Operators of press lines need an arm that lifts sheet-metal blanks and panels out of one press, swings them across and lays them in the next. The floor between the presses is taken by die carts, so the machine is a six-axis industrial arm that stands on a shelf and works below it. The operator runs the line in shifts, in oil mist and metal dust, and repairs the arm with its own fitters. Worn parts must come out without taking down the whole arm.

The shelf has twelve M24 holes at (±320, ±380), (±380, ±380) and (±380, ±320) mm from the turning axis, and Ø12 pin holes at (410, -350) and (-410, 350). Existing grippers need eight M10 threads on Ø212, nine on Ø100, and Ø8 pins on Ø58 and Ø212. They draw 34 signal cores and two 3/8 inch air lines from the forearm.

The maker is a heavy machine builder with its own foundry, and will build 120 a year. It has no gear grinder, and pours iron only up to 60 mm thick.

| Target | Value |
|---|---|
| Payload | 200 kg |
| Reach, turning axis to wrist centre | 3,505 mm |
| Wrist centre below the shelf | 1,650 mm or more |
| Turning range | ±150° |
| Wrist ranges: roll, bend, tool | ±360°, ±120°, ±360° |
| Speeds, three main axes | 90°/s each |
| Speeds, wrist axes | 80, 80, 160°/s |
| Load moment about roll, bend | 1,250, 2,150 N m |
| Repeatability | ±0.5 mm |
| Width, facing a press | 1,650 mm at most |
| Mass on the shelf | 2,940 kg at most |
| Supply | three-phase 200 V, 22 kVA |
| Wrist protection | IP67 |

The designer's answer:

J1 turns the arm, J2 lifts the lower arm, J3 swings the forearm, and J4 to J6 are roll, bend and tool.

**Reaching down and out from a shelf**

1. **The shoulder stands 550 mm ahead of J1 and 758 above the shelf.** The lower arm is 1,100 long, the forearm 2,135 with a 250 offset. With the lower arm level and the forearm 53° out, reach is 550 + 1,100 + 250 cos 53° + 2,135 sin 53° = 3,505 mm. A shoulder on J1 itself would need a 1,650 lower arm. About 670 kg hangs at the elbow (tool 200, forearm 340, wrist 130), so J2 would hold 670 × 9.81 × 1.65 = 10.8 kN m before the arm's own weight. At 1.1 m it is 7.2, and 8.8 with the lower arm.

2. **A crank and link drive the forearm from the shoulder.** The 500 crank, 1,100 link and lower arm form a parallelogram, so J2 doesn't carry the forearm's moment. The alternative is a drive at the elbow. Its 171 kg of motor and reducer add 1.8 kN m to J2, and 200 kg at 1.86 m from the elbow adds 3.6: about 14 in all, against 9.0 rated. The price of the link is width and a counterweight.

3. **J2 and J3 share one axis, with a motor on each cheek.** The motors end 742 from the middle, so the arm is 1,484 wide over them.

**Holding the weight**

4. **Three nested springs help J2.** They pull with about 16 kN at 0.197 m, which is about 3.1 kN m with the arm level, and leave J2 an estimated 6.2 at worst. A counterweight 0.6 m behind the shoulder would need 3,100 / (9.81 × 0.6) = 527 kg; the balancer weighs less than 200.

5. **A solid counterweight on the crank helps J3.** It weighs about 110 kg. Without it J3 would hold 9.1 kN m at worst, against 9.0 rated; one of 340 kg would leave J3 only 6.9, but put about 230 kg more on the shelf. One of its legs is 126 thick, beyond what the foundry pours in iron, so it is cast steel.

**Keeping the link's force finite**

6. **The angle between lower arm and crank stays within 21° to 165°.** At 165° the link's lever is 500 sin 15° = 129 mm, and J3's peak of 22.5 kN m pulls 174 kN. At 168° it would be 216, and at 175° 516. Polyurethane pads stand just beyond both limits, the one at 165° on a 25 mm steel spacer.

7. **The pivots are sized for 174 kN.** Each link eye has two 33210 taper rollers (320 kN at rest) on a Ø50 pin of 42CrMo4. The elbow has two 33216 (375 kN each), and an NCF2932 roller bearing (530 kN) closes the force between crank and lower arm. The iron is ductile, grade 500-7; the elbow casing sees an estimated 205 MPa at peak against a yield of 320, a margin of 1.56, still to be tested. Its fatigue under daily starts and stops has yet to be worked out. With the limit at 168° it would see 255, and a margin of 1.25 is too thin where a break drops the load.

**Turning with the cables through the middle**

8. **J1's reducer is hollow and its motor stands 470 off centre,** outside the room where the arm swings. One gear pair with the same 2.8 ratio would need a wheel of 346 mm radius. An idler lets both wheels stay at 140.

9. **The harness twists in a lined tube.** It lies free for 700 mm, so 150° of turn is 214° a metre.

10. **A cast dog stops J1 beyond ±150°.** The pads on the base cushion only a slow overrun. A crash is estimated at 600 kN, which five Ø25 dowels take, the outer ones 190 kN each against 285 at the floor plate's rim; the eight M16 screws only hold the dog up.

**A wrist without cables**

11. **The wrist's motors stand behind the forearm,** and drive three concentric shafts. Motors for J5 and J6 at the wrist would put 24.5 kg at the far end and send power leads through a joint that turns 720°.

12. **Steady bearings hold the shafts.** J6's Ø20 bar runs at 2,160 rpm. Its longest span is 0.95 m, which whirls at about 2,700.

13. **Bevel gears carry J5 and J6 round the bend.** Lip seals and O-rings close the grease bath.

**Torque at each axis**

Gearing is taken at 82%, and the reducer's rating is the limit where it is lower. Peak is 2.5 times rated.

| Axis | Motor, ratio | Rated, kN m | Motor speed, rpm |
|---|---|---|---|
| J1 | 57 N m, 160 | 7.5 | 2,390 |
| J2, J3 | 57 N m, 193 | 9.0 | 2,895 |
| J4 | 11.5 N m, 183 | 1.6 | 2,440 |
| J5 | 18.6 N m, 192 | 2.2 | 2,560 |
| J6 | 11.5 N m, 110 | 0.78 | 2,920 |

The motors allow 3,000 rpm. The joints follow: 24 M16 screws on Ø245 grip about 45 kN m at each shoulder output, twice its peak. Ten M12 on Ø168 hold the wrist's neck: 10 × 65 kN × 0.15 × 0.084 m = 8.2 kN m, twice J4's peak.

**Making 120 a year**

- **Iron bodies:** sand-cast, most with cores, which gives hollow sections without long welds. Outsides have 1.2° of draft, and most machined faces 3 mm of stock.
- **Forearm tubes:** cast A356 in T6, since iron would weigh 2.7 times as much. Their flange screws sit in four cored pockets, on milled seats and hardened washers.
- **Spur gears:** hobbed and skived from tempered 42CrMo4, induction-hardened and lapped, because carburised teeth would need grinding. Bevels are bought as lapped sets.
- **Shafts:** J4's and J5's are tubes with turned ends, ground after welding. J6's is ground bar.
- **Sheet covers and plates:** laser-cut, bent where needed.
- **Bought:** servo motors with spring brakes and absolute encoders, cycloidal reducers, bearings, seals, seven fans, plugs.

**Cables and air**

- From head to elbow, the wrist motors' and user's lines share one zipped sleeve. A 1,440 loop on a plastic tray gives J2 its slack, and a bow in the lower arm holds 250 for the 210 that the elbow draws.
- The user's socket and air ports sit on a plate on the elbow casing.

**Assembly and service**

1. Base, cable tube, liner and J1 reducer; then floor plate, gears and head.
2. Lower arm and crank, joined by their bearing, go between the cheeks; then shoulder reducers, ring plates and motors.
3. Balancer, closed in a press; then J1's motor.
4. Forearm with its shafts, then the wrist, built as one unit and hung on the elbow pins.
5. Link, counterweight, harness, covers.
6. Grease, set the zeros with pins and gauges, run in.

Motors and fans unplug. J2's and J3's brakes leave with their motors, so each axis is first driven to where it rests by itself, and its brake opened until it does. A dead motor can't drive it there: then a crane must hold the arm in slings before the brake is opened, and bring it to rest. The lower arm lies on its lower pad: there the weight is (470 × 9.81 × 1.1 + 1,600) cos 26.5° = 6.0 kN m even without the gripper, and the springs pull 3.9 against it. The forearm hangs about 20° in: held level, it and the wrist would pull an estimated 3.3 kN m, and crank, link and counterweight only 1.3 against them. The wrist's brakes leave with their motors too, so the gripper must first come off and the wrist hang down. The harness is renewed as one unit. J1's pinion seal comes out from above, through the motor's seat. J5's rear shaft end is bonded and pinned, so that the steadies inside can be renewed.

**Check against the brief**

The model that follows doesn't have the lighter base and head that the mass asks for, nor the protection from oil mist and dust. These, the open sums and the buyer's answer on J1's overhaul hold up its release.

- Payload: J2 holds an estimated 6.2 kN m of 9.0, J3 6.3 of 9.0, or about 8.5 with the full load moment about the bend. J2's drive meets it by calculation. J3's last 6% rest on estimated weights, which must be worked out; if they rise, the counterweight must grow. The castings' strength is to be tested.
- Reach: met, 3,505 mm.
- Depth: met. With the lower arm 25° down, the wrist centre is 1,856 below the shelf.
- Turning and wrist ranges: met, ±150° and ±360°, ±120°, ±360°. J2 and J3 limit each other, so each has its whole range only with the other near one end; the 165° limit costs J2 3° at the top, which ends at 119°.
- Speeds: met in rpm, with J6's motor at 2,960 at most when J4 and J5 turn too. Power isn't shown: lifting at 90°/s asks J2's 9 kW motor for 6.2 × 1.57 / 0.82 = 11.9 kW, and J3's for up to 8.5 × 1.57 / 0.82 = 16.3. At full load moment and speed, J4's 1.8 kW motor must give 2.3 and J5's 2.9 kW one 3.8. All four are to be checked against their torque curves and heating.
- Moment about roll: met. 1,250 N m and at most about 110 of own weight, against 1,600.
- Moment about bend: met. The tilting parts add about 60 N m to 2,150, and the motor holds that with 2,210 / (192 × 0.82) = 14.0 N m of its 18.6. The reducer's rated 2,200 sets its life, not its strength, which allows 5,500 at peak. Turning under 2,210 all the time would cost 1 − (2,200 / 2,210)^(10/3) = 1.5% of that life.
- Repeatability: to be tested. J1's two meshes give 0.2 × 3,505 / (140 × 57) = 0.09 mm at full reach.
- Width: met, about 1,490 mm over the motors' plugs.
- Mass: missed. The parts add up to about 3,050 kg, 4% over. The shelf must be checked for it. The counterweight could give another 110 × (9.0 − 8.5) / (9.1 − 8.5) = 92 kg, but J3's load is an estimate and would then have no margin left, so it stays. At least 110 kg must come off base and head, whose thinner walls have to be worked out against the drives' peaks and the 600 kN of a crash.
- Supply: not shown. J2 and J3 lifting together at full speed take up to (6.2 + 8.5) × 1.57 / 0.82 = 28 kW, over the 22 kVA. The cabinet needs an energy store for such peaks, sized from the working cycle and then tested on it.
- IP67: to be tested.
- Oil mist and metal dust: not shown outside the wrist. The encoder board needs a protective coating, and the fans need filters or a type sealed against oil; the model has neither yet.
- Shelf, gripper and service connections: met. The foot has the twelve screw and two pin holes, the tool flange eight M10 on Ø212, nine on Ø100 and the Ø8 pin holes, and the casing 37 poles and two 3/8 inch ports.
- Repair without taking down the arm: partly missed. Motors, fans and harness come out singly, and the shoulder's reducers sideways with the arm in slings, but J1's reducer and gears need the head lifted off with the whole arm. Does the buyer accept that for J1's overhaul, or must base and head be redesigned?

Weak spots: some shrinkage may remain in the rear of the head's deck and in the wrist castings, so first castings must be sectioned. The harness's life in twist is also to be tested.

design.py (build123d, millimetres) builds the pieces and their assembly, and ends with product, the parts list, where each made piece names the folder of its shop programs. Part 1 of 5:

FILE: design.py
"""Shelf-mounted six-axis press-tending robot, 200 kg payload, 3,505 mm reach."""

import math
from collections import namedtuple
from functools import cache

from build123d import *


# ---------------------------------------------------------------- Axes
SHOULDER_X, SHOULDER_Z = -550, 758
ARM, CRANK, OFFSET, FOREARM, TOOL = 1100, 500, 250, 2135, 255
ARM_ANGLE, CRANK_ANGLE = -1.5, 23
LINK_Y, BALANCER_Y = 88, -146

# ---------------------------------------------------------------- Shop sizes
DRAFT, STOCK, LEAD, SLIP, LOOSE, TIGHT = 1.2, 3, 0.8, 0.04, 0.15, 0.03
PITCH = {3: 0.5, 4: 0.7, 5: 0.8, 6: 1, 8: 1.25, 10: 1.5, 12: 1.75, 16: 2, 20: 2.5, 24: 3, 25: 1.5}
CLEARANCE = {3: 3.4, 4: 4.5, 5: 5.5, 6: 6.6, 8: 9, 10: 11, 12: 13.5, 16: 17.5, 20: 22, 24: 28}
HEAD_D = {3: 5.5, 4: 7, 5: 8.5, 6: 10, 8: 13, 10: 16, 12: 18, 16: 24, 20: 30, 24: 36}  # ISO 4762
KEY_AF = {3: 2.5, 4: 3, 5: 4, 6: 5, 8: 6, 10: 8, 12: 10, 16: 14, 20: 17, 24: 19}
KEYS = {15: (5, 5, 3), 24: (8, 7, 4), 36: (10, 6, 3.5), 40: (12, 8, 5), 42: (12, 8, 5), 65: (12, 8, 5), 70: (12, 8, 5)}  # DIN 6885: width, height, depth in the shaft
DRILL_POINT = 118
SEAL_LEAD = (2, 6)  # depth and length of the taper that a lip seal is pushed over
# The spur gears are skived from tempered bar, get only a thin induction skin, which moves a flank by 0.01, and are then lapped, to grade 6. Their flanks see 650 MPa at the drives' peaks and bear 1100.
# Carburised teeth would need a gear grinder, which the shop hasn't
BACKLASH = 0.05  # each wheel's share: J1's two meshes lose 0.09 at full reach
RACE, BOND = 0.015, 0.04  # interference of a ball bearing's ring (k5, N7); play for retaining compound
# A pilot or one round dowel centres each dowelled joint, and one diamond dowel clocks it, so that their distance may scatter
DIAMOND_LAND, DIAMOND_WIDTH = 0.2, 0.75  # in diameters
WASHER_T = {12: 2.5, 16: 3}  # ISO 7089
CORD, GROOVE_W, GROOVE_DEEP = 3, 4, 2.4  # O-rings on faces: squeezed 20%, the groove 74% full

# ---------------------------------------------------------------- Base and J1
FOOT, FOOT_T, DRUM_H, DRUM_Y, BOX_X, BOX_W, BOX_H = 860, 45, 250, 330, 500, 475, 275
ANCHOR_IN, ANCHOR_OUT, LOCATOR = 320, 380, (410, 350)
PEDESTAL_Z, CELLAR_Z, BASE_PARTING = 150, 115, 22
BASE_FAN_Z, STOP_X, STOP_Z, STOP_TOP, STOP_HALF = 152, 392, 296, 313, 35
FLOOR_Z, HEAD_Z, DECK_Z = 325, 350, 400  # floor plate, head's underside, head's deck
J1_GEAR_Z, J1_GEAR_W, J1_ROOF_Z, J1_HUMP_Z = 358, 34, 405, 440
J1_MODULE, J1_PINION_TEETH, J1_WHEEL_TEETH = 5, 20, 56
J1_BEARING, J1_MOTOR_Z, TUBE_D = 110, 870, 130  # the motor's compass angle about J1, its flange, the cable tube
IDLER_R = J1_MODULE * J1_WHEEL_TEETH
J1_MOTOR_R = IDLER_R + J1_MODULE * (J1_WHEEL_TEETH + J1_PINION_TEETH) / 2

# ---------------------------------------------------------------- Head, shoulder and balancer
CHEEK_Y, CHEEK_R, CHEEK_TOP, HEAD_REAR, REAR_TOP, HEAD_WALL = 415, 255, 915, 335, 775, 17
TROUGH = (-316, 290)
OUTPUT_Y = 215  # both shoulder reducers' output faces; the next three are measured outward from there
SEAT_Z, RING_Z, MOTOR_Z = 135, 165, 205
RING_D, RING_PCD, REDUCER_D, OUTPUT_PILOT = 436, 405, 355, 200
PORT, PORT_D, HARNESS_Y = (-345, 480), 80, -50
TRUNNION, TRUNNION_SPAN, TRUNNION_SEAT = (32, 878), 168, 216
ROD_ARM, ROD_EYE_L, ROD_D, ROD_L = 200, 85, 40, 550
CAN_D, CAN_FRONT, CAN_REAR, CAN_MOUTH, LID_T = 320, 280, -305, 270, 25
ARM_NEAR, ARM_FAR, ARM_TOP, ARM_BOTTOM, ARM_HUB_R, ARM_WALL, HUB_Y = -212, 195, 42, -200, 195, 14, 25
FORK_IN, FORK_OUT, FORK_BORE, ELBOW_Y, ELBOW_R = 128, 188, 100, 122, 95
EYE_R, EYE_W, SLOT_HALF, PRONG_NEAR, PRONG_FAR = 62, 74, 40, 25, 165
PLATFORM_Z, PLATFORM_T, WEIGHT_Y, WEIGHT_TOP = 595, 25, (-78, 250), 760

# ---------------------------------------------------------------- Forearm and wrist
CASING_END, TUBE_JOINT, TUBE_END, GEARBOX_Z, MOTOR_FACE = -270, -920, -1767, 475, 497
WEB_Y, TUBE_FLANGE, TUBE_PCD, TUBE_PILOT, TUBE_RIB = 115, 25, 246, 200, 56
WRIST_MODULE = 2.5
WRIST_DRIVES = {"J4": ((60, 80), 20, 60, 400, 20), "J5": ((-110, 0), 34, 54, 424, 20), "J6": ((60, -80), 34, 46, 450, 14)}  # motor's place
USER_PAD, USER_PORT, AIR_PORTS = -123, (205, 385), ((212, 338), (212, 300))
J4_FACE, J4_OUTPUT, NECK_FLANGE, NOSE_Z, NOSE_D = FOREARM + TUBE_END, 228, 18, 85, 80
J5_OUTPUT, J5_RING, J5_CAP, J5_END, J5_D = 75, (95, 135), 158, 222, 298
CHEEK_IN, COVER_Y, COVER_END, JOURNAL_Y = -61, -92, -131, -74
J6_FACE, J6_OUTPUT, TOOL_BOSS = -186, -214, 172
SLANT, SLANT_Y, SLANT_BOSS, SLANT_BOSS_D = 30, -118, (66, 125), 46
MAIN_PILOT, WRIST_PILOT, PILOT_PLAY = 114.3, 110, 0.02  # the motors' seats are H7, their spigots h7
FAN, FAN_T, FAN_PITCH, GUARD_T, SHEET_T = 160, 55, 138, 3, 3

# Bearings: bore, outside, width
BEARINGS = {
    "6005": (25, 47, 12), "6804": (20, 32, 7), "6805": (25, 37, 7), "6010": (50, 80, 16), "6014": (70, 110, 20), "6208": (40, 80, 18), "61816": (80, 100, 10), "61908": (40, 62, 12),
    "30202": (15, 35, 11.75), "33210": (50, 90, 32), "33216": (80, 140, 46), "NA4910": (50, 72, 22), "NK40": (40, 50, 20), "NU1910": (50, 72, 12), "NCF2932": (160, 220, 36),
}


# ================================================================ Places
def sin(angle):
    return math.sin(math.radians(angle))


def cos(angle):
    return math.cos(math.radians(angle))


def polar(r, angle):
    return r * cos(angle), r * sin(angle)


def facing(way, x=0, y=0, z=0):
    """A place whose z points along "+X", "-Y" and so on."""
    return Pos(x, y, z) * {"+Z": Rot(), "-Z": Rot(180, 0, 0), "+Y": Rot(-90, 0, 0), "-Y": Rot(90, 0, 0), "+X": Rot(0, 90, 0), "-X": Rot(0, -90, 0)}[way]


def up(z):
    return Pos(0, 0, z)


def even(count, start=0):
    return [start + k * 360 / count for k in range(count)]


def circle(at, pcd, angles):
    return [at * Pos(*polar(pcd / 2, a)) for a in angles]


def grid(at, x, y):
    return [at * Pos(i * x / 2, j * y / 2) for i in (-1, 1) for j in (-1, 1)]


FLIP = facing("-Z")
SHOULDER = Pos(SHOULDER_X, 0, SHOULDER_Z)
ARM_AT, CRANK_AT = SHOULDER * Rot(0, ARM_ANGLE, 0), SHOULDER * Rot(0, CRANK_ANGLE, 0)
LINK_AT = CRANK_AT * Pos(0, LINK_Y, CRANK) * Rot(0, ARM_ANGLE - CRANK_ANGLE, 0)
FOREARM_AT = ARM_AT * Pos(-ARM, 0, 0) * Rot(0, CRANK_ANGLE - ARM_ANGLE, 0) * Pos(-OFFSET, 0, 0)
WRIST_AT = FOREARM_AT * up(-FOREARM)
SHELF = up(-(WRIST_AT * Pos(TOOL_BOSS / 2 - LEAD, 0, -TOOL)).position.Z)  # the mounting face, over the lowest point of the tool flange
NEAR_DRIVE, FAR_DRIVE = facing("-Y", y=-OUTPUT_Y), facing("+Y", y=OUTPUT_Y)  # from the shoulder
IDLER_XY, J1_MOTOR_XY = polar(IDLER_R, J1_BEARING), polar(J1_MOTOR_R, J1_BEARING)
J1_MOTOR_AT = Pos(*J1_MOTOR_XY, J1_MOTOR_Z) * Rot(0, 0, J1_BEARING)
ROD_PIN_AT = ARM_AT * Pos(0, BALANCER_Y, ROD_ARM)
TRUNNION_AT = Pos(TRUNNION[0], BALANCER_Y, TRUNNION[1])
ROD_WAY = ROD_PIN_AT.position - TRUNNION_AT.position
BALANCER_AT = Plane(TRUNNION_AT.position, x_dir=Vector(0, 1, 0).cross(ROD_WAY), z_dir=ROD_WAY).location
SLANT_AT = Pos(0, SLANT_Y, 0) * Rot(180 + SLANT, 0, 0)  # from the wrist centre; z runs down the slanted shaft
SLANT_LENGTH = -SLANT_Y / sin(SLANT)

# ================================================================ Features
Round = namedtuple("Round", "u v r")  # an outline runs round this circle
Turned = namedtuple("Turned", "outer inner sealed", defaults=[(), 0])  # steps of (diameter, length) from z = 0; sealed: the diameter that ends in a lip seal's taper
Drilled = namedtuple("Drilled", "at d depth tap ream sink", defaults=[0, False, 0])  # at: the mouth; tap: depth of thread; sink: diameter of a lead-in
Sunk = namedtuple("Sunk", "at d depth")  # a screw head's counterbore; at: its floor
Bored = namedtuple("Bored", "at d depth lead", defaults=[LEAD, LEAD])  # a seat with a lead-in, or without a depth the lead-in alone; at: the mouth
Faced = namedtuple("Faced", "at d spigot spigot_h high spare", defaults=[0, 0, 14, 0])  # a round face, with a spigot left standing; spare: a middle that is left alone
Planed = namedtuple("Planed", "at length width high", defaults=[14])
Grooved = namedtuple("Grooved", "at corners inset", defaults=[0])  # an O-ring's groove along an outline
Keyseat = namedtuple("Keyseat", "d z length")  # in a shaft, on its +x side
Teeth = namedtuple("Teeth", "module count z width")
AXES = {"X": lambda t: Plane.YZ.offset(t), "Y": lambda t: Plane.XZ.offset(-t), "Z": lambda t: Plane.XY.offset(t)}


class Bolts(namedtuple("Bolts", "d length grip places")):
    """Cap screws of one joint, class 12.9, fitted with thread locker, which also seals those that pass through grease. places: under the heads; grip: from there to the tapped face."""

    def on(self, at):
        return self._replace(places=[at * place for place in self.places])

    def clear(self, sunk=0, lift=0):
        bores = [Sunk(place, HEAD_D[self.d] + 2, sunk) for place in self.places if sunk]
        return [Drilled(place * up(sunk + lift), CLEARANCE[self.d], sunk + lift + self.grip + 4) for place in self.places] + bores

    def tapped(self, through=0):
        thread = through + 2.5 * PITCH[self.d] if through else self.length - self.grip + 2 * PITCH[self.d]
        return [tap(place * up(-self.grip), self.d, thread) for place in self.places]


def tap(at, d, thread):
    return Drilled(at, d, thread + 2.5 * PITCH[d], thread)


def reamed(at, d, depth):
    return Drilled(at, d, depth, ream=True, sink=d + 2 * LEAD)


def mouth(at, d):
    """The lead-in at the far end of a reamed hole."""
    return Drilled(at, d - 1, 2 * LEAD, sink=d + 2 * LEAD)


def grease_way(at, d, depth):
    """A thread for a plug or nipple, drilled on into the room."""
    return Drilled(at * up(1), d, depth + 1, d + 3)


def dowel_hole(at):
    """For one half of a wrist dowel."""
    d, long = WRIST_DOWEL
    return reamed(at, d, long / 2 + 1)


def o_ring_groove(at, bore):
    return Grooved(at, [Round(0, 0, (bore + CORD) / 2)])


def mirrored(half):
    """An outline from its half at v > 0."""
    return [*half, *(Round(c.u, -c.v, c.r) if isinstance(c, Round) else (c[0], -c[1], *c[2:]) for c in reversed(half) if c[1] or isinstance(c, Round))]


def across(half):
    """An outline from its half at u > 0."""
    return [*half, *((-u, v, r) for u, v, r in reversed(half))]


def oblong(u0, u1, v0, v1, r=12):
    return [(u0, v0, r), (u1, v0, r), (u1, v1, r), (u0, v1, r)]


def outline(corners, inset=0.0):
    """A closed wire through corners (u, v, fillet radius) and round circles."""
    if len(corners) == 1:
        return Wire.make_circle(corners[0].r - inset, Plane((corners[0].u, corners[0].v, 0)))
    if sum(a[0] * b[1] - b[0] * a[1] for a, b in zip(corners, [*corners[1:], corners[0]])) < 0:
        corners = corners[::-1]
    spots = [(Vector(c[0], c[1]), c.r if isinstance(c, Round) else 0) for c in corners]
    normals = [math.degrees(math.atan2((q - p).Y, (q - p).X) - math.acos((r - s) / (q - p).length)) for (p, r), (q, s) in zip(spots, [*spots[1:], spots[0]])]
    arcs = []
    for k, (corner, (centre, r)) in enumerate(zip(corners, spots)):
        turn = (normals[k] - normals[k - 1]) % 360
        if not r:
            turn -= 360 * (turn > 180)
            r = math.copysign(corner[2], turn)
            centre -= Vector(*polar(r / cos(turn / 2), normals[k - 1] + turn / 2))
        arcs.append([centre + Vector(*polar(r - inset, normals[k - 1] + turn * part)) for part in (0, 0.5, 1)])
    return Wire([edge for arc, after in zip(arcs, [*arcs[1:], arcs[0]]) for edge in (Edge.make_three_point_arc(*arc), Edge.make_line(arc[2], after[0]))])


def slab(corners, axis, low, high, parting=0, edge=0, draft=DRAFT, inset=0):
    """An outline drawn along an axis, with draft away from the mould's parting and rounded ends."""
    widest = min(max(parting, low), high)
    levels = sorted({low, widest, high}) if draft else [low, high]
    wires = [AXES[axis](t) * outline(corners, inset + abs(t - widest) * math.tan(math.radians(draft))) for t in levels]
    solid = Solid.make_loft(wires, ruled=True)
    ends = [t for t in (low, high) if edge and (t != widest or not draft)]
    rim = [e for e in solid.edges() if any(all(abs(tuple(e @ s)["XYZ".index(axis)] - t) < 1e-4 for s in (0, 0.5, 1)) for t in ends)]
    return solid.fillet(edge, rim) if rim else solid


def cored(corners, axis, low, high, edge=0, inset=0):
    """A room that a sand core leaves: no draft."""
    return slab(corners, axis, low, high, edge=edge, draft=0, inset=inset)


def wedge(points, axis, low, high):
    face = Face(AXES[axis](low) * Wire.make_polygon([(*p[:2], 0) for p in points]))
    return Solid.extrude(face, Vector([(high - low) * (axis == a) for a in "XYZ"]))


def spun(profile, at=Pos()):
    """(radius, z) points turned about the z of a place."""
    return at * Solid.revolve(Face(Wire.make_polygon([(r, 0, z) for r, z in profile])), 360, Axis.Z)


def rod(d, low, high, at=Pos()):
    return at * Solid.make_cylinder(d / 2, high - low, Plane.XY.offset(low))


def block(x0, x1, y0, y1, z0, z1):
    return Solid.make_box(x1 - x0, y1 - y0, z1 - z0, Plane((x0, y0, z0)))


def cut(*solids):
    add(list(solids), mode=Mode.SUBTRACT)


def length(turned):
    return sum(step[1] for step in turned.outer)


def contour(turned):
    """The half section of a turned piece, with a lead-in on every outside corner."""
    sides = []
    for steps in (turned.outer, turned.inner or [(0, length(turned))]):
        levels = [sum(step[1] for step in steps[:k]) for k in range(len(steps) + 1)]
        sides.append([(d / 2, z) for (d, _), *ends in zip(steps, levels, levels[1:]) for z in ends])
    points, section = [Vector(*p) for p in dict.fromkeys(sides[0] + sides[1][::-1])], []
    for before, here, after in zip([points[-1], *points], points, [*points[1:], points[0]]):
        size = min(LEAD, 0.3 * (here - before).length, 0.3 * (after - here).length)
        broken = here.X and size > 0.35 and (here - before).cross(after - here).Z > 0
        sizes = SEAL_LEAD[::-1] if 2 * here.X == turned.sealed and after.X < here.X else (size, size)
        section += [here + (p - here).normalized() * s for p, s in zip((before, after), sizes)] if broken else [here]
    return [(round(p.X, 3), round(p.Y, 3)) for p in section]


def turn(turned):
    with BuildSketch(Plane.XZ) as section:
        Polygon(*contour(turned), align=None)
    revolve(section.sketch, Axis.Z)


def tool_path(feature):
    """What a machined feature takes away."""
    if isinstance(feature, Drilled):
        r = (feature.d - (PITCH[feature.d] if feature.tap else 0)) / 2
        thread = [(feature.d / 2, 0), (feature.d / 2, -feature.tap), (r, -feature.tap)] if feature.tap else [(r, 0)]
        thread = [(feature.sink / 2, 0), (r, r - feature.sink / 2)] if feature.sink else thread
        return spun([(0, 0), *thread, (r, -feature.depth), (0, -feature.depth - r / math.tan(math.radians(DRILL_POINT / 2)))], feature.at)
    if isinstance(feature, Sunk):
        return rod(feature.d, 0, feature.depth + 1, feature.at)
    if isinstance(feature, Bored):
        r = feature.d / 2
        return spun([(0, 1), (r + feature.lead + 1, 1), *((r, -z) for z in sorted({feature.lead, feature.depth})), (0, -feature.depth)], feature.at)
    if isinstance(feature, Faced):
        r, h = feature.spigot / 2, feature.spigot_h
        spigot = [(r, 0), (r, h - LEAD), (r - LEAD, h), (feature.spare / 2, h)] if r else [(feature.spare / 2, 0)]
        return spun([*spigot, (feature.spare / 2, h + feature.high), (feature.d / 2, h + feature.high), (feature.d / 2, 0)], feature.at)
    if isinstance(feature, Planed):
        return feature.at * block(-feature.length / 2, feature.length / 2, -feature.width / 2, feature.width / 2, 0, feature.high)
    if isinstance(feature, Grooved):
        outer, inner = (feature.at * cored(feature.corners, "Z", -GROOVE_DEEP, 0.1, inset=feature.inset + way * GROOVE_W / 2) for way in (-1, 1))
        return outer - inner
    return key_shape(feature)


def machine(features):
    for kind in (Planed, Faced, Bored, Grooved, Keyseat, Sunk, Drilled):
        if paths := [tool_path(feature) for feature in features if isinstance(feature, kind)]:
            cut(*paths)


def key_shape(seat):
    width, height, depth = KEYS[seat.d]
    ends = [Round(0, seat.z + way * (seat.length - width) / 2, width / 2) for way in (-1, 1)]
    return cored(ends, "X", seat.d / 2 - depth, seat.d / 2 - depth + height)


def keyway_top(d):
    return d / 2 + KEYS[d][1] - KEYS[d][2] + 0.3


def keyway(d, low, high):
    return block(0, keyway_top(d), -KEYS[d][0] / 2, KEYS[d][0] / 2, low, high)


def half_tooth(module, count, radius, backlash):
    """Half the angle that an involute tooth takes up at a radius, in degrees."""
    involute = lambda a: math.tan(a) - a
    pressure = math.acos(min(module * count / 2 * cos(20) / radius, 1))
    return math.degrees((math.pi / 2 - backlash / module) / count + involute(math.radians(20)) - involute(pressure))


def tooth_wire(flank, count, phase=0):
    """A wheel's outline from one flank, (radius, half angle) from root to tip."""
    edges = []
    for a in even(count, phase):
        rise, fall = ([Vector(*polar(r, a + way * half)) for r, half in flank] for way in (-1, 1))
        root = [fall[0], Vector(*polar(flank[0][0], a + 180 / count)), Vector(*polar(flank[0][0], a + 360 / count - flank[0][1]))]
        edges += [Edge.make_spline(rise), Edge.make_line(rise[-1], fall[-1]), Edge.make_spline(fall[::-1]), Edge.make_three_point_arc(*root)]
    return Wire(edges)


def tip_d(teeth):
    return teeth.module * (teeth.count + 2)


def hob(teeth):
    m, pitch = teeth.module, teeth.module * teeth.count / 2
    rows = ((-1.25, 0.34), (-1.16, 0.19), (-1, 0.07), (-0.75, 0.01), (-0.5, 0), (-0.2, 0), (0.2, 0), (0.65, 0), (1.1, 0))  # height, and the root fillet that a hob leaves on 20 teeth; in modules
    flank = [(pitch + h * m, half_tooth(m, teeth.count, pitch + h * m, BACKLASH) + math.degrees(root * m / pitch) * 20 / teeth.count) for h, root in rows]
    gaps = Face(Wire.make_circle(pitch + 2 * m), [tooth_wire(flank, teeth.count)])
    extrude(up(teeth.z - 1) * gaps, teeth.width + 2, dir=(0, 0, 1), mode=Mode.SUBTRACT)


# ================================================================ Bolted joints
ANCHORS = Bolts(24, 90, FOOT_T, [Pos(i * x, j * y, FOOT_T + 4) for i in (-1, 1) for j in (-1, 1) for x, y in ((ANCHOR_IN, ANCHOR_OUT), (ANCHOR_OUT, ANCHOR_OUT), (ANCHOR_OUT, ANCHOR_IN))])
PEDESTAL_BOLTS = Bolts(20, 65, PEDESTAL_Z - CELLAR_Z - 2, circle(facing("-Z", z=CELLAR_Z + 2), 330, even(12, 15)))  # on spot faces
# No cutter reaches the deck between the cheeks, so these stand on hardened washers in place of spot faces
HEAD_BOLTS = Bolts(16, 110, DECK_Z + WASHER_T[16] - FLOOR_Z, circle(up(DECK_Z + WASHER_T[16]), 505, [a for a in even(24) if abs(a - J1_BEARING) > 45 and a != 15]))
FLOOR_SUNK = 11  # these heads pass over the base's stop
FLOOR_BOLTS = Bolts(10, 35, HEAD_Z - FLOOR_Z - FLOOR_SUNK, [Rot(0, 0, J1_BEARING) * facing("-Z", x, y * way, FLOOR_Z + FLOOR_SUNK) for x, y in ((385, 135), (460, 102), (530, 62)) for way in (-1, 1)])
FLOOR_DOWELS = circle(up(HEAD_Z), 590, (40, 280))
# The arm, running into the stop at full speed and reach, springs and puts about 600 kN on the dog's flank, 98 off its dowels' middle; the pad cushions only a slow overrun.
# The dowels alone take that force and its twist: the outer ones 190 kN, against 320 in shear and 285 at the floor plate's rim.
DOG_PCD, DOG_T, DOG_DOWEL = 604, 50, (25, 70)
DOG_BOLTS = Bolts(16, 70, DOG_T, circle(facing("-Z", z=FLOOR_Z - DOG_T), DOG_PCD, [180 + way * a for a in (7, 21, 34, 48) for way in (-1, 1)]))
DOG_DOWELS = circle(facing("-Z", z=FLOOR_Z), DOG_PCD, [180 + a for a in (-27.5, -14, 0, 14, 27.5)])  # reamed through both once the screws are tight; here each in its jig
CENTRE_BOLTS = Bolts(10, 50, J1_GEAR_W, circle(up(J1_GEAR_W), 176, even(6)))
RING_BOLTS = Bolts(12, 75, 52, circle(up(SEAT_Z + 52), RING_PCD, even(18, 10)))
OUTPUT_BOLTS = Bolts(16, 160, 132, circle(up(132), 245, even(24, 7.5)))  # they grip 45 kN m, twice the drive's peak
OUTPUT_DOWEL_AT, OUTPUT_DOWEL = Pos(152, 0), (16, 36)
MAIN_MOTOR_BOLTS = Bolts(12, 35, 18, circle(up(18), 200, even(4, 45)))
WRIST_MOTOR_BOLTS = Bolts(8, 25, 12, circle(up(12), 145, even(4, 45)))
SHROUD_Z = 300
SHROUD_BOLTS = Bolts(6, 12, SHEET_T, grid(up(SHROUD_Z + SHEET_T), 148, 64))
FAN_BOLTS = Bolts(5, 65, FAN_T + GUARD_T, grid(up(FAN_T + GUARD_T), FAN_PITCH, FAN_PITCH))
FAN_THROUGH_BOLTS = FAN_BOLTS._replace(length=70)  # on sheet, with lock nuts
DUCT_BOLTS = Bolts(8, 20, SHEET_T, circle(up(MOTOR_Z + SHEET_T), 410, (80, 100, 160)))
TRUNNION_BOLTS = Bolts(8, 20, 4, circle(up(4), 80, even(4, 45)))
LID_BOLTS = Bolts(10, 45, LID_T, circle(up(CAN_FRONT + LID_T), 295, even(12, 15)))
ELBOW_BOLTS = Bolts(10, 25, 6, circle(up(6), 145, even(4, 45)))
CAP_BOLTS = Bolts(8, 20, 5, circle(up(5), 100, even(6)))
WEIGHT_BOLTS = Bolts(16, 55, PLATFORM_T, [facing("-Z", x, y, PLATFORM_Z - PLATFORM_T) for y in (-50, 222) for x in (-62, -22, 18)] + [facing("-Z", 85, 222, PLATFORM_Z - PLATFORM_T)])
# Tightened to 50 kN, on hardened washers and milled seats: 160 MPa on the aluminium
TUBE_BOLTS = Bolts(12, 55, TUBE_FLANGE + WASHER_T[12], circle(facing("-Z", z=-TUBE_FLANGE - WASHER_T[12]), TUBE_PCD, [rib + 45 + k * 15 for rib in even(4) for k in (-1.5, -0.5, 0.5, 1.5)]))
PLATE_BOLTS = Bolts(8, 30, 13, [Pos(x, y * way, GEARBOX_Z + 13) for x, y in ((-192, 40), (-110, 82), (-30, 122)) for way in (-1, 1)] + [Pos(114, 0, GEARBOX_Z + 13)])
J4_BOLTS = Bolts(8, 55, 38, circle(facing("-Z", z=J4_FACE - 38), 278, even(20, 9)))
# On milled seats, at 65 kN each, these grip 8 kN m, twice J4's peak
NECK_PCD, WRIST_DOWEL = 168, (10, 20)
NECK_BOLTS = Bolts(12, 40, NECK_FLANGE, circle(facing("-Z", z=J4_OUTPUT - NECK_FLANGE), NECK_PCD, (*range(-15, 196, 30), 260, 280)))
NECK_DOWEL_AT = Pos(*polar(NECK_PCD / 2, 120), J4_OUTPUT)
# With 25 of thread in the cap, at 26 kN each, these grip 7.5 kN m against J5's peak of 5.5; the dowel shears at 4 more
J5_PCD, J5_GRIP, J5_OUTPUT_PCD = 274, 55, 132
J5_BOLTS = Bolts(8, 80, J5_GRIP, circle(facing("-Y", y=J5_CAP - J5_GRIP), J5_PCD, [a for k in range(-40, 51, 15) for a in (k, 180 - k)]))
J5_OUTPUT_BOLTS = Bolts(12, 100, 84, circle(facing("+Y", y=J5_OUTPUT + 84), J5_OUTPUT_PCD, even(12, 15)))
J5_DOWEL_AT, J5_OUTPUT_DOWEL_AT = facing("+Y", 0, J5_RING[1], -J5_PCD / 2), facing("+Y", J5_OUTPUT_PCD / 2, J5_OUTPUT)
COVER_BOLTS = Bolts(6, 20, 10, [facing("-Y", x * way, COVER_Y - 10, z) for x, z in ((46, 72), (76, 30), (77, -72), (46, -142)) for way in (-1, 1)])
J6_BOLTS = Bolts(8, 30, 16, circle(facing("-Z", z=J6_FACE - 16), 186, even(12, 15)))
# The tool flange's screws lie between the user's holes; the joint opens at 14 kN m and slips at 5
FLANGE_BOLTS = Bolts(10, 40, 26, circle(facing("-Z", z=J6_OUTPUT - 26), 132, [hole + way * a for hole in even(3, 90) for a in (20, 45) for way in (-1, 1)]))
FLANGE_DOWEL_AT, FLANGE_DOWEL = Pos(0, 63, J6_OUTPUT), (12, 20)
PANEL_T = 4
PANEL_AT = Plane((BOX_X, 0, 0), x_dir=(0, 1, 0), z_dir=(1, 0, 0)).location  # x across, y up, seen from behind
PANEL_BOLTS = Bolts(6, 16, PANEL_T, [Pos(x, y, PANEL_T) for x in (-225, 225) for y in (16, 138, 260)])
HATCH_AT = facing("-Y", 430, -BOX_W / 2 - 4, 218)
HATCH_BOLTS = Bolts(8, 16, PANEL_T, [Pos(x, 0, PANEL_T) for x in (-41, 41)])
BASE_FANS = [facing("-Y", 0, -DRUM_Y - 2, BASE_FAN_Z), facing("+Y", 0, DRUM_Y + 2, BASE_FAN_Z)]
TOWER_END = 600
TOWER_FAN = Rot(0, 0, J1_BEARING) * facing("+X", TOWER_END, 0, 555)
STOP_PADS = [facing("-Y", STOP_X, -STOP_HALF, STOP_Z), facing("+Y", STOP_X, STOP_HALF, STOP_Z)]

# Polyurethane stops meet within 2 degrees beyond both ends of J1 and J3, the lower end of J2, and both ends of the angle between lower arm and crank.
# The crank's outer buffer and the fold pad together end J2's rise. A pad that an overrun has crushed is renewed
STOP_PAD, ARM_PAD_SIZE, BUFFER_D, BUFFER_H, PAD_PLATE = (44, 34, 40), (45, 130, 25), 63, 63, 6
STOP_PAD_BOLTS, ARM_PAD_BOLTS = (Bolts(8, 20, PAD_PLATE, [Pos(0, y, PAD_PLATE) for y in ys]) for ys in ([0], [-45, 45]))
J1_STOP, ARM_STOP, CRANK_STOP, LIP_X, LEDGE_Z, BRIDGE_Z = 151.5, -26.5, -71.5, -528, 784, REAR_TOP - 6
ARM_PAD = Rot(0, -ARM_STOP, 0) * facing("+X", LIP_X - SHOULDER_X - ARM_PAD_SIZE[2], -90, -274)  # meets the head's lip
CRANK_BUFFERS = [Pos(122, 152, BRIDGE_Z), Pos(-818, 233, LEDGE_Z)]  # on the head: under the counterweight, and under the crank's horn
HORN_R = 24
HORN_AT = Rot(0, -CRANK_STOP, 0) * SHOULDER.inverse() * CRANK_BUFFERS[1] * up(BUFFER_H + HORN_R - 2)

# Mastering: a setting pin passes through two links with J1, J2 and J5 at 0 and J3 40 degrees in; a bridge gauge spans the holes of J4, and the hole and notch of J6
ZERO_D, WRIST_ZERO_D, CRANK_ZERO = 10, 6, -40
J1_ZERO_X, J2_ZERO_X, J3_ZERO, J5_ZERO_Z = 390, -280, (75, 240), 77

# Studs for the harness's ties, each from the face that it is screwed into, and the earth terminal
BUNDLE_D, TIE_BAND, TIE_BOSS = 50, 2, 12
TRUNK_TIE, TRUNK_STUD = Pos(195, 0, 50) * Rot(0, -90, 0), facing("-Z", 195, 11, CELLAR_Z - 1)
HEAD_STUD, ARM_STUD, CASING_STUD = Pos(100, -31, J1_HUMP_Z), facing("-Z", 0, -56, -194), facing("-Y", 222, -WEB_Y + 2, 156)
EARTH_AT = facing("+X", 380, 110, 200)
# J2's slack loop slides on a tray over the deck's bolts, screwed down at its corners; the elbow's slack runs through a guide
TRAY_AT, TRAY_T, TRAY_OUTLINE, GUIDE_T = up(J1_HUMP_Z), 6, oblong(-320, 298, -311, -72), 8
TRAY_POSTS = [*((x, y) for x in (-305, 283) for y in (-296, -87)), (0, -296)]
TRAY_BOLTS, GUIDE_BOLTS = Bolts(6, 16, TRAY_T, [Pos(*xy, TRAY_T) for xy in TRAY_POSTS[:4]]), Bolts(6, 20, GUIDE_T, circle(up(GUIDE_T), 114, (90, 270)))


# ================================================================ Base
FOOT_CORNER = [(FOOT / 2, FOOT / 2, 25), (262, FOOT / 2, 30), (195, 335, 60), Round(0, 0, 370), (-195, 335, 60), (-262, FOOT / 2, 30), (-FOOT / 2, FOOT / 2, 35), (-FOOT / 2, 262, 30), (-366, 180, 40)]
DRUM = mirrored([(338, 165, 40), (225, DRUM_Y, 30), (-225, DRUM_Y, 30), (-354, 165, 40)])
TUNNEL = mirrored([(400, 175, 12), (100, 85, 12)])


@cache
def base_skin():
    gusset = slab(oblong(320, 470, -16, 16, 8), "Z", BASE_PARTING, 235).cut(wedge([(462, 40), (345, 230), (300, 240), (500, 240), (500, 40)], "Y", -30, 30))
    relief = slab([(262, 0, 12), (350, 92, 12), (450, 50, 12), (450, -50, 12), (350, -92, 12)], "Z", -10, 8, -10, 4, draft=4)
    with BuildPart() as skin:
        add(slab(mirrored(FOOT_CORNER), "Z", -STOCK, FOOT_T, BASE_PARTING, 2.5))
        add(slab(DRUM, "Z", BASE_PARTING + 1, DRUM_H, edge=8))
        add(slab(oblong(250, 440, -BOX_W / 2 + 4, BOX_W / 2 - 4), "Z", BASE_PARTING + 2, DRUM_H - 5, edge=5))
        add(slab(oblong(362, BOX_X + 8, -BOX_W / 2 - 2, BOX_W / 2 + 2, 14), "Z", -STOCK + 1, BOX_H, BASE_PARTING, 6))
        add(slab(oblong(370, 474, -STOP_HALF - 3, STOP_HALF + 3, 8), "Z", BOX_H - 10, STOP_TOP, edge=3))
        add([Rot(0, 0, a) * gusset for a in even(4, 45)])
        add([at * cored(oblong(-88, 88, -88, 88), "Z", -14, 0) for at in BASE_FANS] + [HATCH_AT * cored(oblong(-56, 56, -30, 30, 8), "Z", -14, 0)])
        cut(*(Rot(0, 0, a) * relief for a in even(4, 45)), slab(oblong(-50, 50, -400, 400), "Z", -10, 10, -10, draft=4))
    return skin.part


@cache
def base_casting():
    pedestal = [rod(440, 0, PEDESTAL_Z + STOCK), cored(TUNNEL, "Z", 0, PEDESTAL_Z - 1, inset=-16)]
    with BuildPart() as casting:
        add(base_skin())
        cut(cored(DRUM, "Z", FOOT_T, DRUM_H - 18, 8, inset=20).cut(*pedestal), rod(480, 200, 300))  # air way round the reducer
        cut(*(rod(150, -40, 10, at) for at in BASE_FANS), cored(oblong(-110, 110, 75, 215, 20), "X", -375, -300))
        cut(cored([Round(0, 0, 200)], "Z", -10, CELLAR_Z, 6), cored(TUNNEL, "Z", -10, CELLAR_Z - 1), cored(TUNNEL, "Z", 50, PEDESTAL_Z - 14) - rod(440, 0, 200), rod(TUBE_D - 8, 0, 200))  # cable way
        cut(cored(oblong(-214, 214, 20, BOX_H - 20), "X", 380, BOX_X + 20), block(BOX_X, BOX_X + 20, -300, 300, -10, 300), HATCH_AT * cored(oblong(-31, 31, -18, 18, 6), "Z", -40, 5))
        cut(*(at * block(-60, 60, -(STOP_Z - BOX_H) + 2, STOP_Z - BOX_H - 2, 0, 10) for at in STOP_PADS))
    return casting.part


BASE_WORK = [
    Planed(facing("-Z", 35), 980, 900), Faced(up(PEDESTAL_Z), 450), Bored(up(PEDESTAL_Z), 200, 6), Bored(up(PEDESTAL_Z - 6), 150, 4), Bored(up(PEDESTAL_Z - 10), TUBE_D + LOOSE, 27),
    *(Drilled(place * up(-4), 28, FOOT_T + 8) for place in ANCHORS.places), *(Drilled(Pos(way * LOCATOR[0], -way * LOCATOR[1], FOOT_T), 12, FOOT_T + 8, ream=True) for way in (-1, 1)),
    *(Faced(at, 34, high=4) for at in PEDESTAL_BOLTS.places), *PEDESTAL_BOLTS.clear(), Drilled(Pos(J1_ZERO_X, 0, STOP_TOP), ZERO_D, 12, ream=True), *PANEL_BOLTS.on(PANEL_AT).tapped(), *HATCH_BOLTS.on(HATCH_AT).tapped(),
    *(hole for at in BASE_FANS for hole in FAN_BOLTS.on(at).tapped()), *(hole for at in STOP_PADS for hole in STOP_PAD_BOLTS.on(at).tapped()), tap(TRUNK_STUD, 10, 19), tap(EARTH_AT, 8, 18),
]


def make_base():
    with BuildPart() as base:
        add(base_casting())
        machine(BASE_WORK)
    return base.part


FLOOR_OUTLINE, FLOOR_BORE, FLOOR_T = [Round(0, 0, 330), Round(*J1_MOTOR_XY, 112)], 420, HEAD_Z - FLOOR_Z
FLOOR_GREASE = [Rot(0, 0, J1_BEARING) * facing("-Z", 350, way * 90, FLOOR_Z) for way in (-1, 1)]  # they drain the gear case
FLOOR_WORK = [
    *(tap(at, 10, FLOOR_T + 4) for at in FLOOR_GREASE), Bored(facing("-Z", z=FLOOR_Z), FLOOR_BORE, FLOOR_T + 0.5), Bored(Pos(*IDLER_XY, HEAD_Z), 40, 22), Bored(Pos(*J1_MOTOR_XY, HEAD_Z), 80 + BOND, 14), Bored(Pos(*J1_MOTOR_XY, HEAD_Z - 14), 60, 2),
    *(Drilled(place * up(FLOOR_T - HEAD_BOLTS.grip), 17.5, FLOOR_T + 4) for place in HEAD_BOLTS.places), *FLOOR_BOLTS.clear(sunk=FLOOR_SUNK), *DOG_BOLTS.tapped(FLOOR_T),
    *(Drilled(at, 16, FLOOR_T + 4, ream=True) for at in FLOOR_DOWELS), *(reamed(at, DOG_DOWEL[0], FLOOR_T + 4) for at in DOG_DOWELS),
]


def make_floor_plate():
    """Closes the J1 gear case under the head, and carries the idler's axle and the pinion's bearing. The liquid gasket on both faces isn't drawn"""
    with BuildPart() as plate:
        extrude(Face(up(FLOOR_Z) * outline(FLOOR_OUTLINE)), FLOOR_T, dir=(0, 0, 1))
        machine(FLOOR_WORK)
    return plate.part


@cache
def dog_casting():
    sector = lambda apex, half: slab([(-apex, 0, 5), *((-apex - 900 * cos(half), way * 900 * sin(half), 5) for way in (-1, 1))], "Z", STOP_Z - 40, STOP_Z + 40, STOP_Z)
    band = spun([(279, FLOOR_Z - DOG_T - STOCK), (325.5, FLOOR_Z - DOG_T - STOCK), (326, STOP_Z), (325.3, FLOOR_Z + STOCK), (279.2, FLOOR_Z + STOCK), (278.5, STOP_Z)])
    half = STOP_TOP - STOP_Z
    nose, web = (spun([(300, STOP_Z - half), (r - 1, STOP_Z - half), (r, STOP_Z), (r - 1, STOP_Z + half), (300, STOP_Z + half)]) for r in (402, 360))  # the web passes inside the stop
    with BuildPart() as casting:
        add([band & sector(50, 61), web & sector(50, 48), nose & sector((STOP_HALF + STOP_PAD[2]) / sin(J1_STOP), 180 - J1_STOP)])  # its flanks meet the pads flat
    return casting.part


DOG_WORK = [
    Planed(Pos(-270, 0, FLOOR_Z), 260, 580), Planed(facing("-Z", -270, 0, FLOOR_Z - DOG_T), 260, 580),  # its seat, and the face that the screws' heads bear on
    *DOG_BOLTS.clear(), *(reamed(at * up(DOG_T), DOG_DOWEL[0], DOG_T + 4) for at in DOG_DOWELS),
]


def make_stop_dog():
    """Meets the pads at the base's rear just beyond either end of J1's range."""
    with BuildPart() as dog:
        add(dog_casting())
        machine(DOG_WORK)
    return dog.part


# ================================================================ Head
HEAD_SIDE = [(-368, 362, 40), (HEAD_REAR, 362, 50), (HEAD_REAR, REAR_TOP, 28), (5, REAR_TOP, 60), (-55, 835, 45), (-55, CHEEK_TOP, 24), (-336, CHEEK_TOP, 15), Round(SHOULDER_X, SHOULDER_Z, CHEEK_R)]
TOWER = oblong(-305, -12, 366, J1_MOTOR_Z + 10, 24)
GEAR_CASE_R, GEAR_CASE_WALL = 152, 20
DRIVES = [SHOULDER * NEAR_DRIVE, SHOULDER * FAR_DRIVE]
TRUNNION_SEATS = [TRUNNION_AT * facing(way) * up(TRUNNION_SEAT) for way in ("-Y", "+Y")]
TRUNNION_FACES = [Faced(at, 134) for at in TRUNNION_SEATS]
PINION_SEAL_SEAT = reamed(Pos(*J1_MOTOR_XY, J1_HUMP_Z + 2), 72, 11)  # open to the tower: the seal is renewed through the motor's seat
J1_OUTLET = Rot(0, 0, J1_BEARING) * facing("+X", TOWER_END, 0, J1_ROOF_Z - 6)  # under the gear case's roof, at the far end from the inlet


def head_bevels(inset=0):
    """The slopes along the cheeks' lower and rear edges."""
    lower = [wedge([(way * (CHEEK_Y + 10 - inset), 510), (way * (340 - inset), 340), (way * 500, 340), (way * 500, 510)], "X", -700, 400) for way in (-1, 1)]
    rear = [wedge([(178, way * (CHEEK_Y + 10 - inset)), (350, way * (322 - inset)), (350, way * 500), (178, way * 500)], "Z", 300, 800) for way in (-1, 1)]
    return lower + rear


def tower_bevels(inset=0):
    turned = Rot(0, 0, J1_BEARING)
    return [turned * block(TOWER_END - inset, 900, -300, 300, 300, 950), turned * block(420, 900, -400, -135 + inset, 300, 950)]


@cache
def head_skin():
    rib = [(0, 730), (-455, 730), (-425, 640), (-330, 560), (0, 560)]
    with BuildPart() as skin:
        add(slab(HEAD_SIDE, "Y", -CHEEK_Y, CHEEK_Y, edge=10))
        cut(*head_bevels())
        cut(slab(oblong(-318, 60, J1_MOTOR_Z + 1, 1000, 20), "Y", 250, 430, 430))
        add(slab(TOWER, "Y", 240, 596).cut(*tower_bevels()))
        add(slab(oblong(-778, -585, 800, 1014, 24), "Y", -CHEEK_Y + 3, CHEEK_Y - 3, edge=6))  # blocks for the lifting eyes
        add(slab(oblong(-856, -780, 728, 792, 14), "Y", -400, 400, edge=4))  # lugs for the zero marks
        add(slab([(-105, 760, 12), (215, 760, 12), Round(*TRUNNION, 76)], "Y", -350, 64, edge=5))
        add(slab([Round(*TRUNNION, 66)], "Y", BALANCER_Y - TRUNNION_SEAT - STOCK, BALANCER_Y + TRUNNION_SEAT + STOCK, edge=2))
        add(slab([Round(PORT[0], PORT[1] + 8, 68), Round(PORT[0], PORT[1] - 28, 68)], "Y", -CHEEK_Y - 3, CHEEK_Y + 3, edge=5))
        add(slab(oblong(178, HEAD_REAR + 6, 718, REAR_TOP + 3, 18), "Y", -458, 458, edge=6))  # rear ledges for the lifting eyes
        for x in (198, 320):
            add(slab(oblong(x - 18, x + 18, 555, 745, 13), "Y", -452, 452) & wedge([*rib[1:4], *((-y, z) for y, z in rib[3:0:-1])], "X", 100, 400))
        add(slab(oblong(300, 408, 384, 412, 6), "Y", -80, 80, edge=3))
        cut(*(slab(oblong(*span, 300, 392), "Y", -CHEEK_Y, -335, -CHEEK_Y, 4) for span in ((-520, -240), (95, 400))))  # seats for the shipping brackets
        add(cored(FLOOR_OUTLINE, "Z", HEAD_Z - STOCK, 385, inset=6))
        add(rod(2 * (GEAR_CASE_R + GEAR_CASE_WALL), 380, J1_HUMP_Z, Pos(*IDLER_XY)) & slab(oblong(-300, 100, 300, J1_HUMP_Z - 6), "Y", 250, 450))  # the gear case's wall beside the tower
    return skin.part


@cache
def head_casting():
    far_wall = BALANCER_Y + TRUNNION_SPAN + 2
    trough = [(305, DECK_Z, 20), (305, 1100, 20), (-900, 1100, 20), (-900, 330, 20), (LIP_X, 330, 20), (LIP_X, 503, 6), (-350, DECK_Z, 60)]
    gear_case = [Round(0, 0, GEAR_CASE_R), Round(*IDLER_XY, GEAR_CASE_R), Round(*J1_MOTOR_XY, 64), Round(*IDLER_XY, GEAR_CASE_R)]
    kept = [
        *(rod(466, 25, 130, at) for at in DRIVES), cored(gear_case, "Z", 380, J1_HUMP_Z, 10, inset=-GEAR_CASE_WALL),
        cored([(135, 380, 10), (320, 380, 10), (320, 1000, 10), (-90, 1000, 10), (-90, 770, 30), (135, 560, 80)], "Y", far_wall, far_wall + 34),
        rod(160, far_wall + 1, far_wall + 60, facing("+Y", TRUNNION[0], 0, TRUNNION[1])), block(85, 320, far_wall + 10, 300, BRIDGE_Z - 30, BRIDGE_Z),
        block(-860, -760, ARM_FAR + 5, 300, 736, LEDGE_Z), *(rod(28, 380, J1_HUMP_Z, Pos(*xy)) for xy in TRAY_POSTS),
    ]
    bottom = lambda x: [(-552, 490, 12), (-470, 442, 20), (x, 442, 20), (x + 30, 414, 20), (HEAD_REAR - 26, 414, 20), (HEAD_REAR - 26, REAR_TOP - 26, 20)]  # steps down at x, to thin the deck's edge
    cheek = [*bottom(-280), (-15, REAR_TOP - 26, 40), (-82, 815, 40), (-82, CHEEK_TOP - 26, 15), (-440, CHEEK_TOP - 26, 15)]
    far_cheek = [*bottom(70), (-38, REAR_TOP - 26, 20), (-38, 834, 15), (-440, 834, 15)]
    hubs = [rod(490, -10, 250, at) for at in DRIVES]
    with BuildPart() as casting:
        add(head_skin())
        cut(cored(trough, "Y", *TROUGH).cut(*kept), cored(oblong(TROUGH[0] + 1, far_wall - 1, 640, 1000, 60), "X", 280, 400))
        cut(cored(cheek, "Y", -CHEEK_Y + HEAD_WALL, TROUGH[0] - HEAD_WALL, 6).cut(*head_bevels(20), *hubs))  # the cheeks are hollow
        cut(cored(far_cheek, "Y", TROUGH[1] + HEAD_WALL, CHEEK_Y - HEAD_WALL, 6).cut(*head_bevels(20), *hubs))
        cut(cored(oblong(-283, -34, J1_HUMP_Z + 2, J1_MOTOR_Z - 34, 20), "Y", 372, 578).cut(*tower_bevels(18)))
        for low, high in ((TROUGH[0] - 30, TROUGH[0] + 5), (TROUGH[1] - 5, TROUGH[1] + 30)):
            cut(cored(oblong(-330, -130, 470, 590, 40), "Y", low, high), cored(oblong(0, 170, 520, 680, 40), "Y", low, high))  # cable and core windows
        cut(*(rod(PORT_D, CHEEK_Y - 45, CHEEK_Y + 20, facing(way, PORT[0], 0, PORT[1])) for way in ("-Y", "+Y")), rod(150, -40, 10, TOWER_FAN))
        cut(*(spun([(0, 10), (190, 10), (190, SEAT_Z - 38), (REDUCER_D / 2 - STOCK, SEAT_Z - 38), (REDUCER_D / 2 - STOCK, SEAT_Z + STOCK), (225, SEAT_Z + STOCK), (225, 230), (0, 230)], at) for at in DRIVES))
        cut(cored(gear_case, "Z", 300, J1_ROOF_Z).cut(rod(76, J1_ROOF_Z - 6, 450, Pos(*IDLER_XY))), rod(140, 380, 460), rod(64, 380, 460, Pos(*J1_MOTOR_XY)), rod(108, -60, 20, J1_MOTOR_AT))
        cut(*(rod(36, 700, 800, at) for at in circle(Pos(), 505, (30, 45, 60))))  # ways for the driver to the deck bolts
        cut(rod(52, TROUGH[0] - 22, TROUGH[1] + 46, facing("+Y", -724, 0, 958)))  # thins the lifting blocks from inside
    return casting.part

HEAD_WORK = [
    Planed(facing("-Z", 0, 110, HEAD_Z), 700, 920), Faced(facing("-Z", *IDLER_XY, J1_ROOF_Z - 3), 90, high=4), Bored(facing("-Z", *IDLER_XY, J1_ROOF_Z - 3), 50, 25),
    Bored(facing("-Z", z=J1_ROOF_Z), 160, 12), PINION_SEAL_SEAT, grease_way(J1_OUTLET, 10, 70), *TRAY_BOLTS.on(TRAY_AT).tapped(),
    Faced(J1_MOTOR_AT, 256), Bored(J1_MOTOR_AT, MAIN_PILOT, 24), *TRUNNION_FACES,
    *(feature for at in DRIVES for feature in (Faced(at * up(SEAT_Z), RING_D + 10), Bored(at * up(SEAT_Z), REDUCER_D, 40), *RING_BOLTS.on(at).tapped())),
    *(feature for at in TRUNNION_SEATS for feature in (reamed(at, 56, 50), *TRUNNION_BOLTS.on(at).tapped())),
    *(Drilled(place * up(-WASHER_T[16]), 17.5, DECK_Z - HEAD_Z + 6) for place in HEAD_BOLTS.places), *FLOOR_BOLTS.tapped(), *(Drilled(at * FLIP, 16, 22, ream=True) for at in FLOOR_DOWELS),
    *MAIN_MOTOR_BOLTS.on(J1_MOTOR_AT).tapped(), *FAN_BOLTS.on(TOWER_FAN).tapped(), *(tap(at, 12, 28) for at in CRANK_BUFFERS), tap(HEAD_STUD, 10, 19),
    Drilled(Pos(J1_ZERO_X, 0, 412), ZERO_D, 32, ream=True), Drilled(SHOULDER * facing("-Y", J2_ZERO_X, -400), ZERO_D, 88, ream=True),
    Drilled(SHOULDER * Rot(0, CRANK_ZERO, 0) * facing("+Y", J3_ZERO[0], CHEEK_Y - 3, J3_ZERO[1]), ZERO_D, 126, ream=True), tap(facing("-Y", PORT[0], -CHEEK_Y - 3, PORT[1] - 68), 8, 14),
    *(tap(facing("-Y", x, -CHEEK_Y, z), 10, 22) for x in (-258, 122) for z in (600, 710)),
    *(tap(Pos(x, way * y, z), 24, 40) for x, y, z in ((-722, 362, 1008), (260, 425, REAR_TOP - 4)) for way in (-1, 1)),
]


def make_head():
    with BuildPart() as head:
        add(head_casting())
        machine(HEAD_WORK)
    return head.part


@cache
def ring_casting():
    with BuildPart() as casting:
        add(slab([Round(0, 0, RING_D / 2)], "Z", RING_Z - STOCK, MOTOR_Z, RING_Z + 10, 2))
        add(slab(oblong(-98, 98, -98, 98), "Z", MOTOR_Z - 5, MOTOR_Z + STOCK, draft=5))
        add(slab(oblong(8, 36, -186, -90, 8), "Z", MOTOR_Z - 5, MOTOR_Z + 10, edge=4, draft=5))  # grease way
        cut(slab([Round(0, 0, 162)], "Z", RING_Z - 10, RING_Z + 10, draft=5), spun([(0, RING_Z), (54.5, RING_Z), (54, RING_Z + 10), (55, MOTOR_Z + 5), (0, MOTOR_Z + 5)]))
    return casting.part


RING_GREASE = [Pos(22, -140, MOTOR_Z + 10), Pos(-22, 140, MOTOR_Z)]  # fill and vent
RING_WORK = [
    Faced(facing("-Z", z=RING_Z), RING_D + 20), Bored(facing("-Z", z=RING_Z), 330, 7), Bored(facing("-Z", z=RING_Z + 10), MAIN_PILOT, 34),  # both in one holding, so that motor and reducer are in line
    Planed(up(MOTOR_Z), 200, 200), Bored(up(MOTOR_Z), MAIN_PILOT), o_ring_groove(up(MOTOR_Z), 125),
    *RING_BOLTS._replace(grip=RING_BOLTS.grip - 30).clear(sunk=18), *MAIN_MOTOR_BOLTS.on(up(MOTOR_Z)).tapped(), *DUCT_BOLTS.tapped(), *(grease_way(at, 10, 46) for at in RING_GREASE),
    *(Drilled(at, 9, 48) for at in circle(up(MOTOR_Z), 400, (260, 0))),
]


def make_ring_plate():
    with BuildPart() as plate:
        add(ring_casting())
        machine(RING_WORK)
    return plate.part


# ================================================================ Balancer
CAN_PADS = [facing(way) * up(TRUNNION_SPAN - 1) for way in ("-Y", "+Y")]


@cache
def can_skin():
    r = CAN_D / 2
    with BuildPart() as skin:
        with BuildSketch(Plane.XZ) as section:
            Polygon((0, CAN_REAR), (50, CAN_REAR + 3), (r, CAN_REAR + 45), (r, CAN_FRONT + STOCK), (0, CAN_FRONT + STOCK), align=None)
            fillet(section.vertices().group_by(Axis.Y)[2], 45)
        revolve(section.sketch, Axis.Z)
        add(spun([(0, -20), (r + 1, -16), (r + 6, -11), (r + 6, 11), (r + 1, 16), (0, 20)]) & block(20, 200, -200, 200, -30, 30))  # lifting band
        add(slab([Round(0, 0, 58)], "Y", -TRUNNION_SPAN - 2, TRUNNION_SPAN + 2, edge=2))
    return skin.part


@cache
def can_casting():
    room = spun([(0, CAN_REAR - 10), (30, CAN_REAR - 10), (30, CAN_REAR + 14), (120, CAN_REAR + 42), (141, CAN_REAR + 56), (148, CAN_REAR + 75), (148, CAN_FRONT - 60), (CAN_MOUTH / 2 - STOCK, CAN_FRONT - 38), (CAN_MOUTH / 2 - STOCK, CAN_FRONT + 10), (0, CAN_FRONT + 10)])
    with BuildPart() as casting:
        add(can_skin())
        cut(room.cut(*(rod(110, -31, -5, at) for at in CAN_PADS)))
    return casting.part


CAN_WORK = [
    Faced(up(CAN_FRONT), 340), Bored(up(CAN_FRONT), CAN_MOUTH, 46), *LID_BOLTS.tapped(),
    *(feature for at in CAN_PADS for feature in (Faced(at, 124, high=4), Bored(at, 72 - TIGHT, 21), Bored(at * up(-21), 62, 2))),
]


def make_balancer_case():
    with BuildPart() as case:
        add(can_casting())
        machine(CAN_WORK)
    return case.part


GUIDE_L, SEAT_STEP = 120, 8  # lid and piston are stepped, so that each spring stands on a pilot of its own
SPRING_PILOTS = (212, 168, 131)


@cache
def lid_casting():
    top, r = CAN_FRONT + LID_T, CAN_D / 2
    with BuildPart() as casting:
        with BuildSketch(Plane.XZ) as section:
            Polygon((0, top), (r - 4, top), (r - 0.5, top - 4), (r, CAN_FRONT + 8), (r - 0.5, CAN_FRONT - STOCK), (139, CAN_FRONT - STOCK), (138, CAN_FRONT - 9), (131.5, CAN_FRONT - 9), (131, CAN_FRONT),
                    *((d / 2 - 0.4 * j, CAN_FRONT - (k + j) * SEAT_STEP) for k, d in enumerate(SPRING_PILOTS) for j in (0, 1)), (42, CAN_FRONT - 3 * SEAT_STEP), (38, top - GUIDE_L), (0, top - GUIDE_L), align=None)
        revolve(section.sketch, Axis.Z)
    return casting.part


# The front bush is sunk in a milled recess. At dead centre, with the lower arm 78 degrees up, the rod's eye stays 12 from it and the piston 11 from the case's end
GUIDE_RECESS = Bored(up(CAN_FRONT + LID_T), 84, 12)
GUIDE_ENDS = [GUIDE_RECESS.at * up(-GUIDE_RECESS.depth), GUIDE_RECESS.at * up(-GUIDE_L) * FLIP]
GUIDE_BORE = reamed(GUIDE_RECESS.at, 48, GUIDE_L + 8)
LID_WORK = [GUIDE_BORE, GUIDE_RECESS, *(mouth(at, 48) for at in GUIDE_ENDS), Faced(facing("-Z", z=CAN_FRONT), 340, CAN_MOUTH - LOOSE, 6, 4, 250), *LID_BOLTS.clear()]


def make_balancer_lid():
    with BuildPart() as lid:
        add(lid_casting())
        machine(LID_WORK)
    return lid.part


# ================================================================ Lower arm
ARM_SIDE = [Round(0, 0, ARM_HUB_R), (-390, ARM_TOP, 260), (-830, ARM_TOP, 500), Round(-ARM, 0, ELBOW_R), (-895, ARM_BOTTOM, 60)]
ELBOW_SEATS = [facing("-Y", -ARM, -FORK_OUT), facing("+Y", -ARM, FORK_OUT)]
LEVER_ROOM = [(-1000, -18, 10), (-700, 18, 200), (-555, 26, 30), (-505, 80, 10), (-1000, 80, 10)]  # the elbow's lever sinks in here with the arm stretched
# The far prong takes most of the link's force: the lever's room follows the lever's taper and leaves the prong its whole depth, and the crotch is rounded
LEVER_PLAN, LEVER_ROOM_R, CROTCH_R = [(-1020, 8), (-480, 8), (-480, PRONG_FAR + 18), (-750, PRONG_FAR + 18), (-1020, 93)], 6, 25
CROTCH = [(-705, 70, 30), (-895, -50, 50), (-795, -275, 30), (-1300, -275, 30), (-1300, 200, 30), (-705, 200, 30)]
CRANK_ROOM, CRANK_ROOM_Y = [(-345, 50, 30), (-205, -12, 30), (-175, -125, 120), (-50, -215, 30), (260, -215, 30), (260, 300, 30), (-345, 300, 30)], 220
PRONGS_Y, FOLD_FLOOR = (PRONG_NEAR + PRONG_FAR) / 2, Line(CRANK_ROOM[0][:2], CRANK_ROOM[1][:2])
FOLD_PAD = Plane(Plane.XZ.from_local_coords(FOLD_FLOOR @ 0.35), Plane.XZ.from_local_coords(FOLD_FLOOR % 0), Plane.XZ.from_local_coords((FOLD_FLOOR % 0).rotate(Axis.Z, 90))).location
FOLD_PAD *= Pos(0, CRANK_ROOM_Y) * Rot(-DRAFT, 0, 0) * Pos(0, PRONGS_Y + 5 - CRANK_ROOM_Y)  # on the crank room's drafted floor: meets the crank
LEVER_PAD = Pos(-609, PRONGS_Y, 7)  # the seat of a spacer, and on it the pad that meets the elbow's lever
PAD_SPACER_T = 25  # without it the arm would stretch to 168 degrees, and the link pull 216 kN
LEVER_PAD_BOLTS = ARM_PAD_BOLTS._replace(length=45, grip=PAD_PLATE + PAD_SPACER_T)
LEVER_POCKET = oblong(-638, -580, LEVER_PAD.position.Z, 60, 5)
ARM_PADS = [ARM_PAD, FOLD_PAD, LEVER_PAD]
ROD_SLOT, ROD_PAD_D, ROD_PLAY = 46, 68, 0.4  # the rod's eye stands between two milled pads
ROD_CHEEKS = [Faced(facing(way, 0, BALANCER_Y, ROD_ARM) * up(-ROD_SLOT / 2), ROD_PAD_D + 4, high=4) for way in ("-Y", "+Y")]
# The link's force closes through this roller bearing between crank and arm. It bears 530 kN at rest, 3 times the link's peak
HUB_BORE, HUB_SEAT, HUB_RACE = BEARINGS["NCF2932"]
# The harness enters the hub through a grommet and leaves the fork through a guide
HUB_PORT, GUIDE_AT, GUIDE_D, GUIDE_LONG = Pos(0, -57) * Rot(0, 118, 0) * up(ARM_HUB_R - 2), facing("-X", -878, HARNESS_Y, -125), 84, 66
GUIDE_FLANGE = oblong(-50, 50, -66, 66, 30)
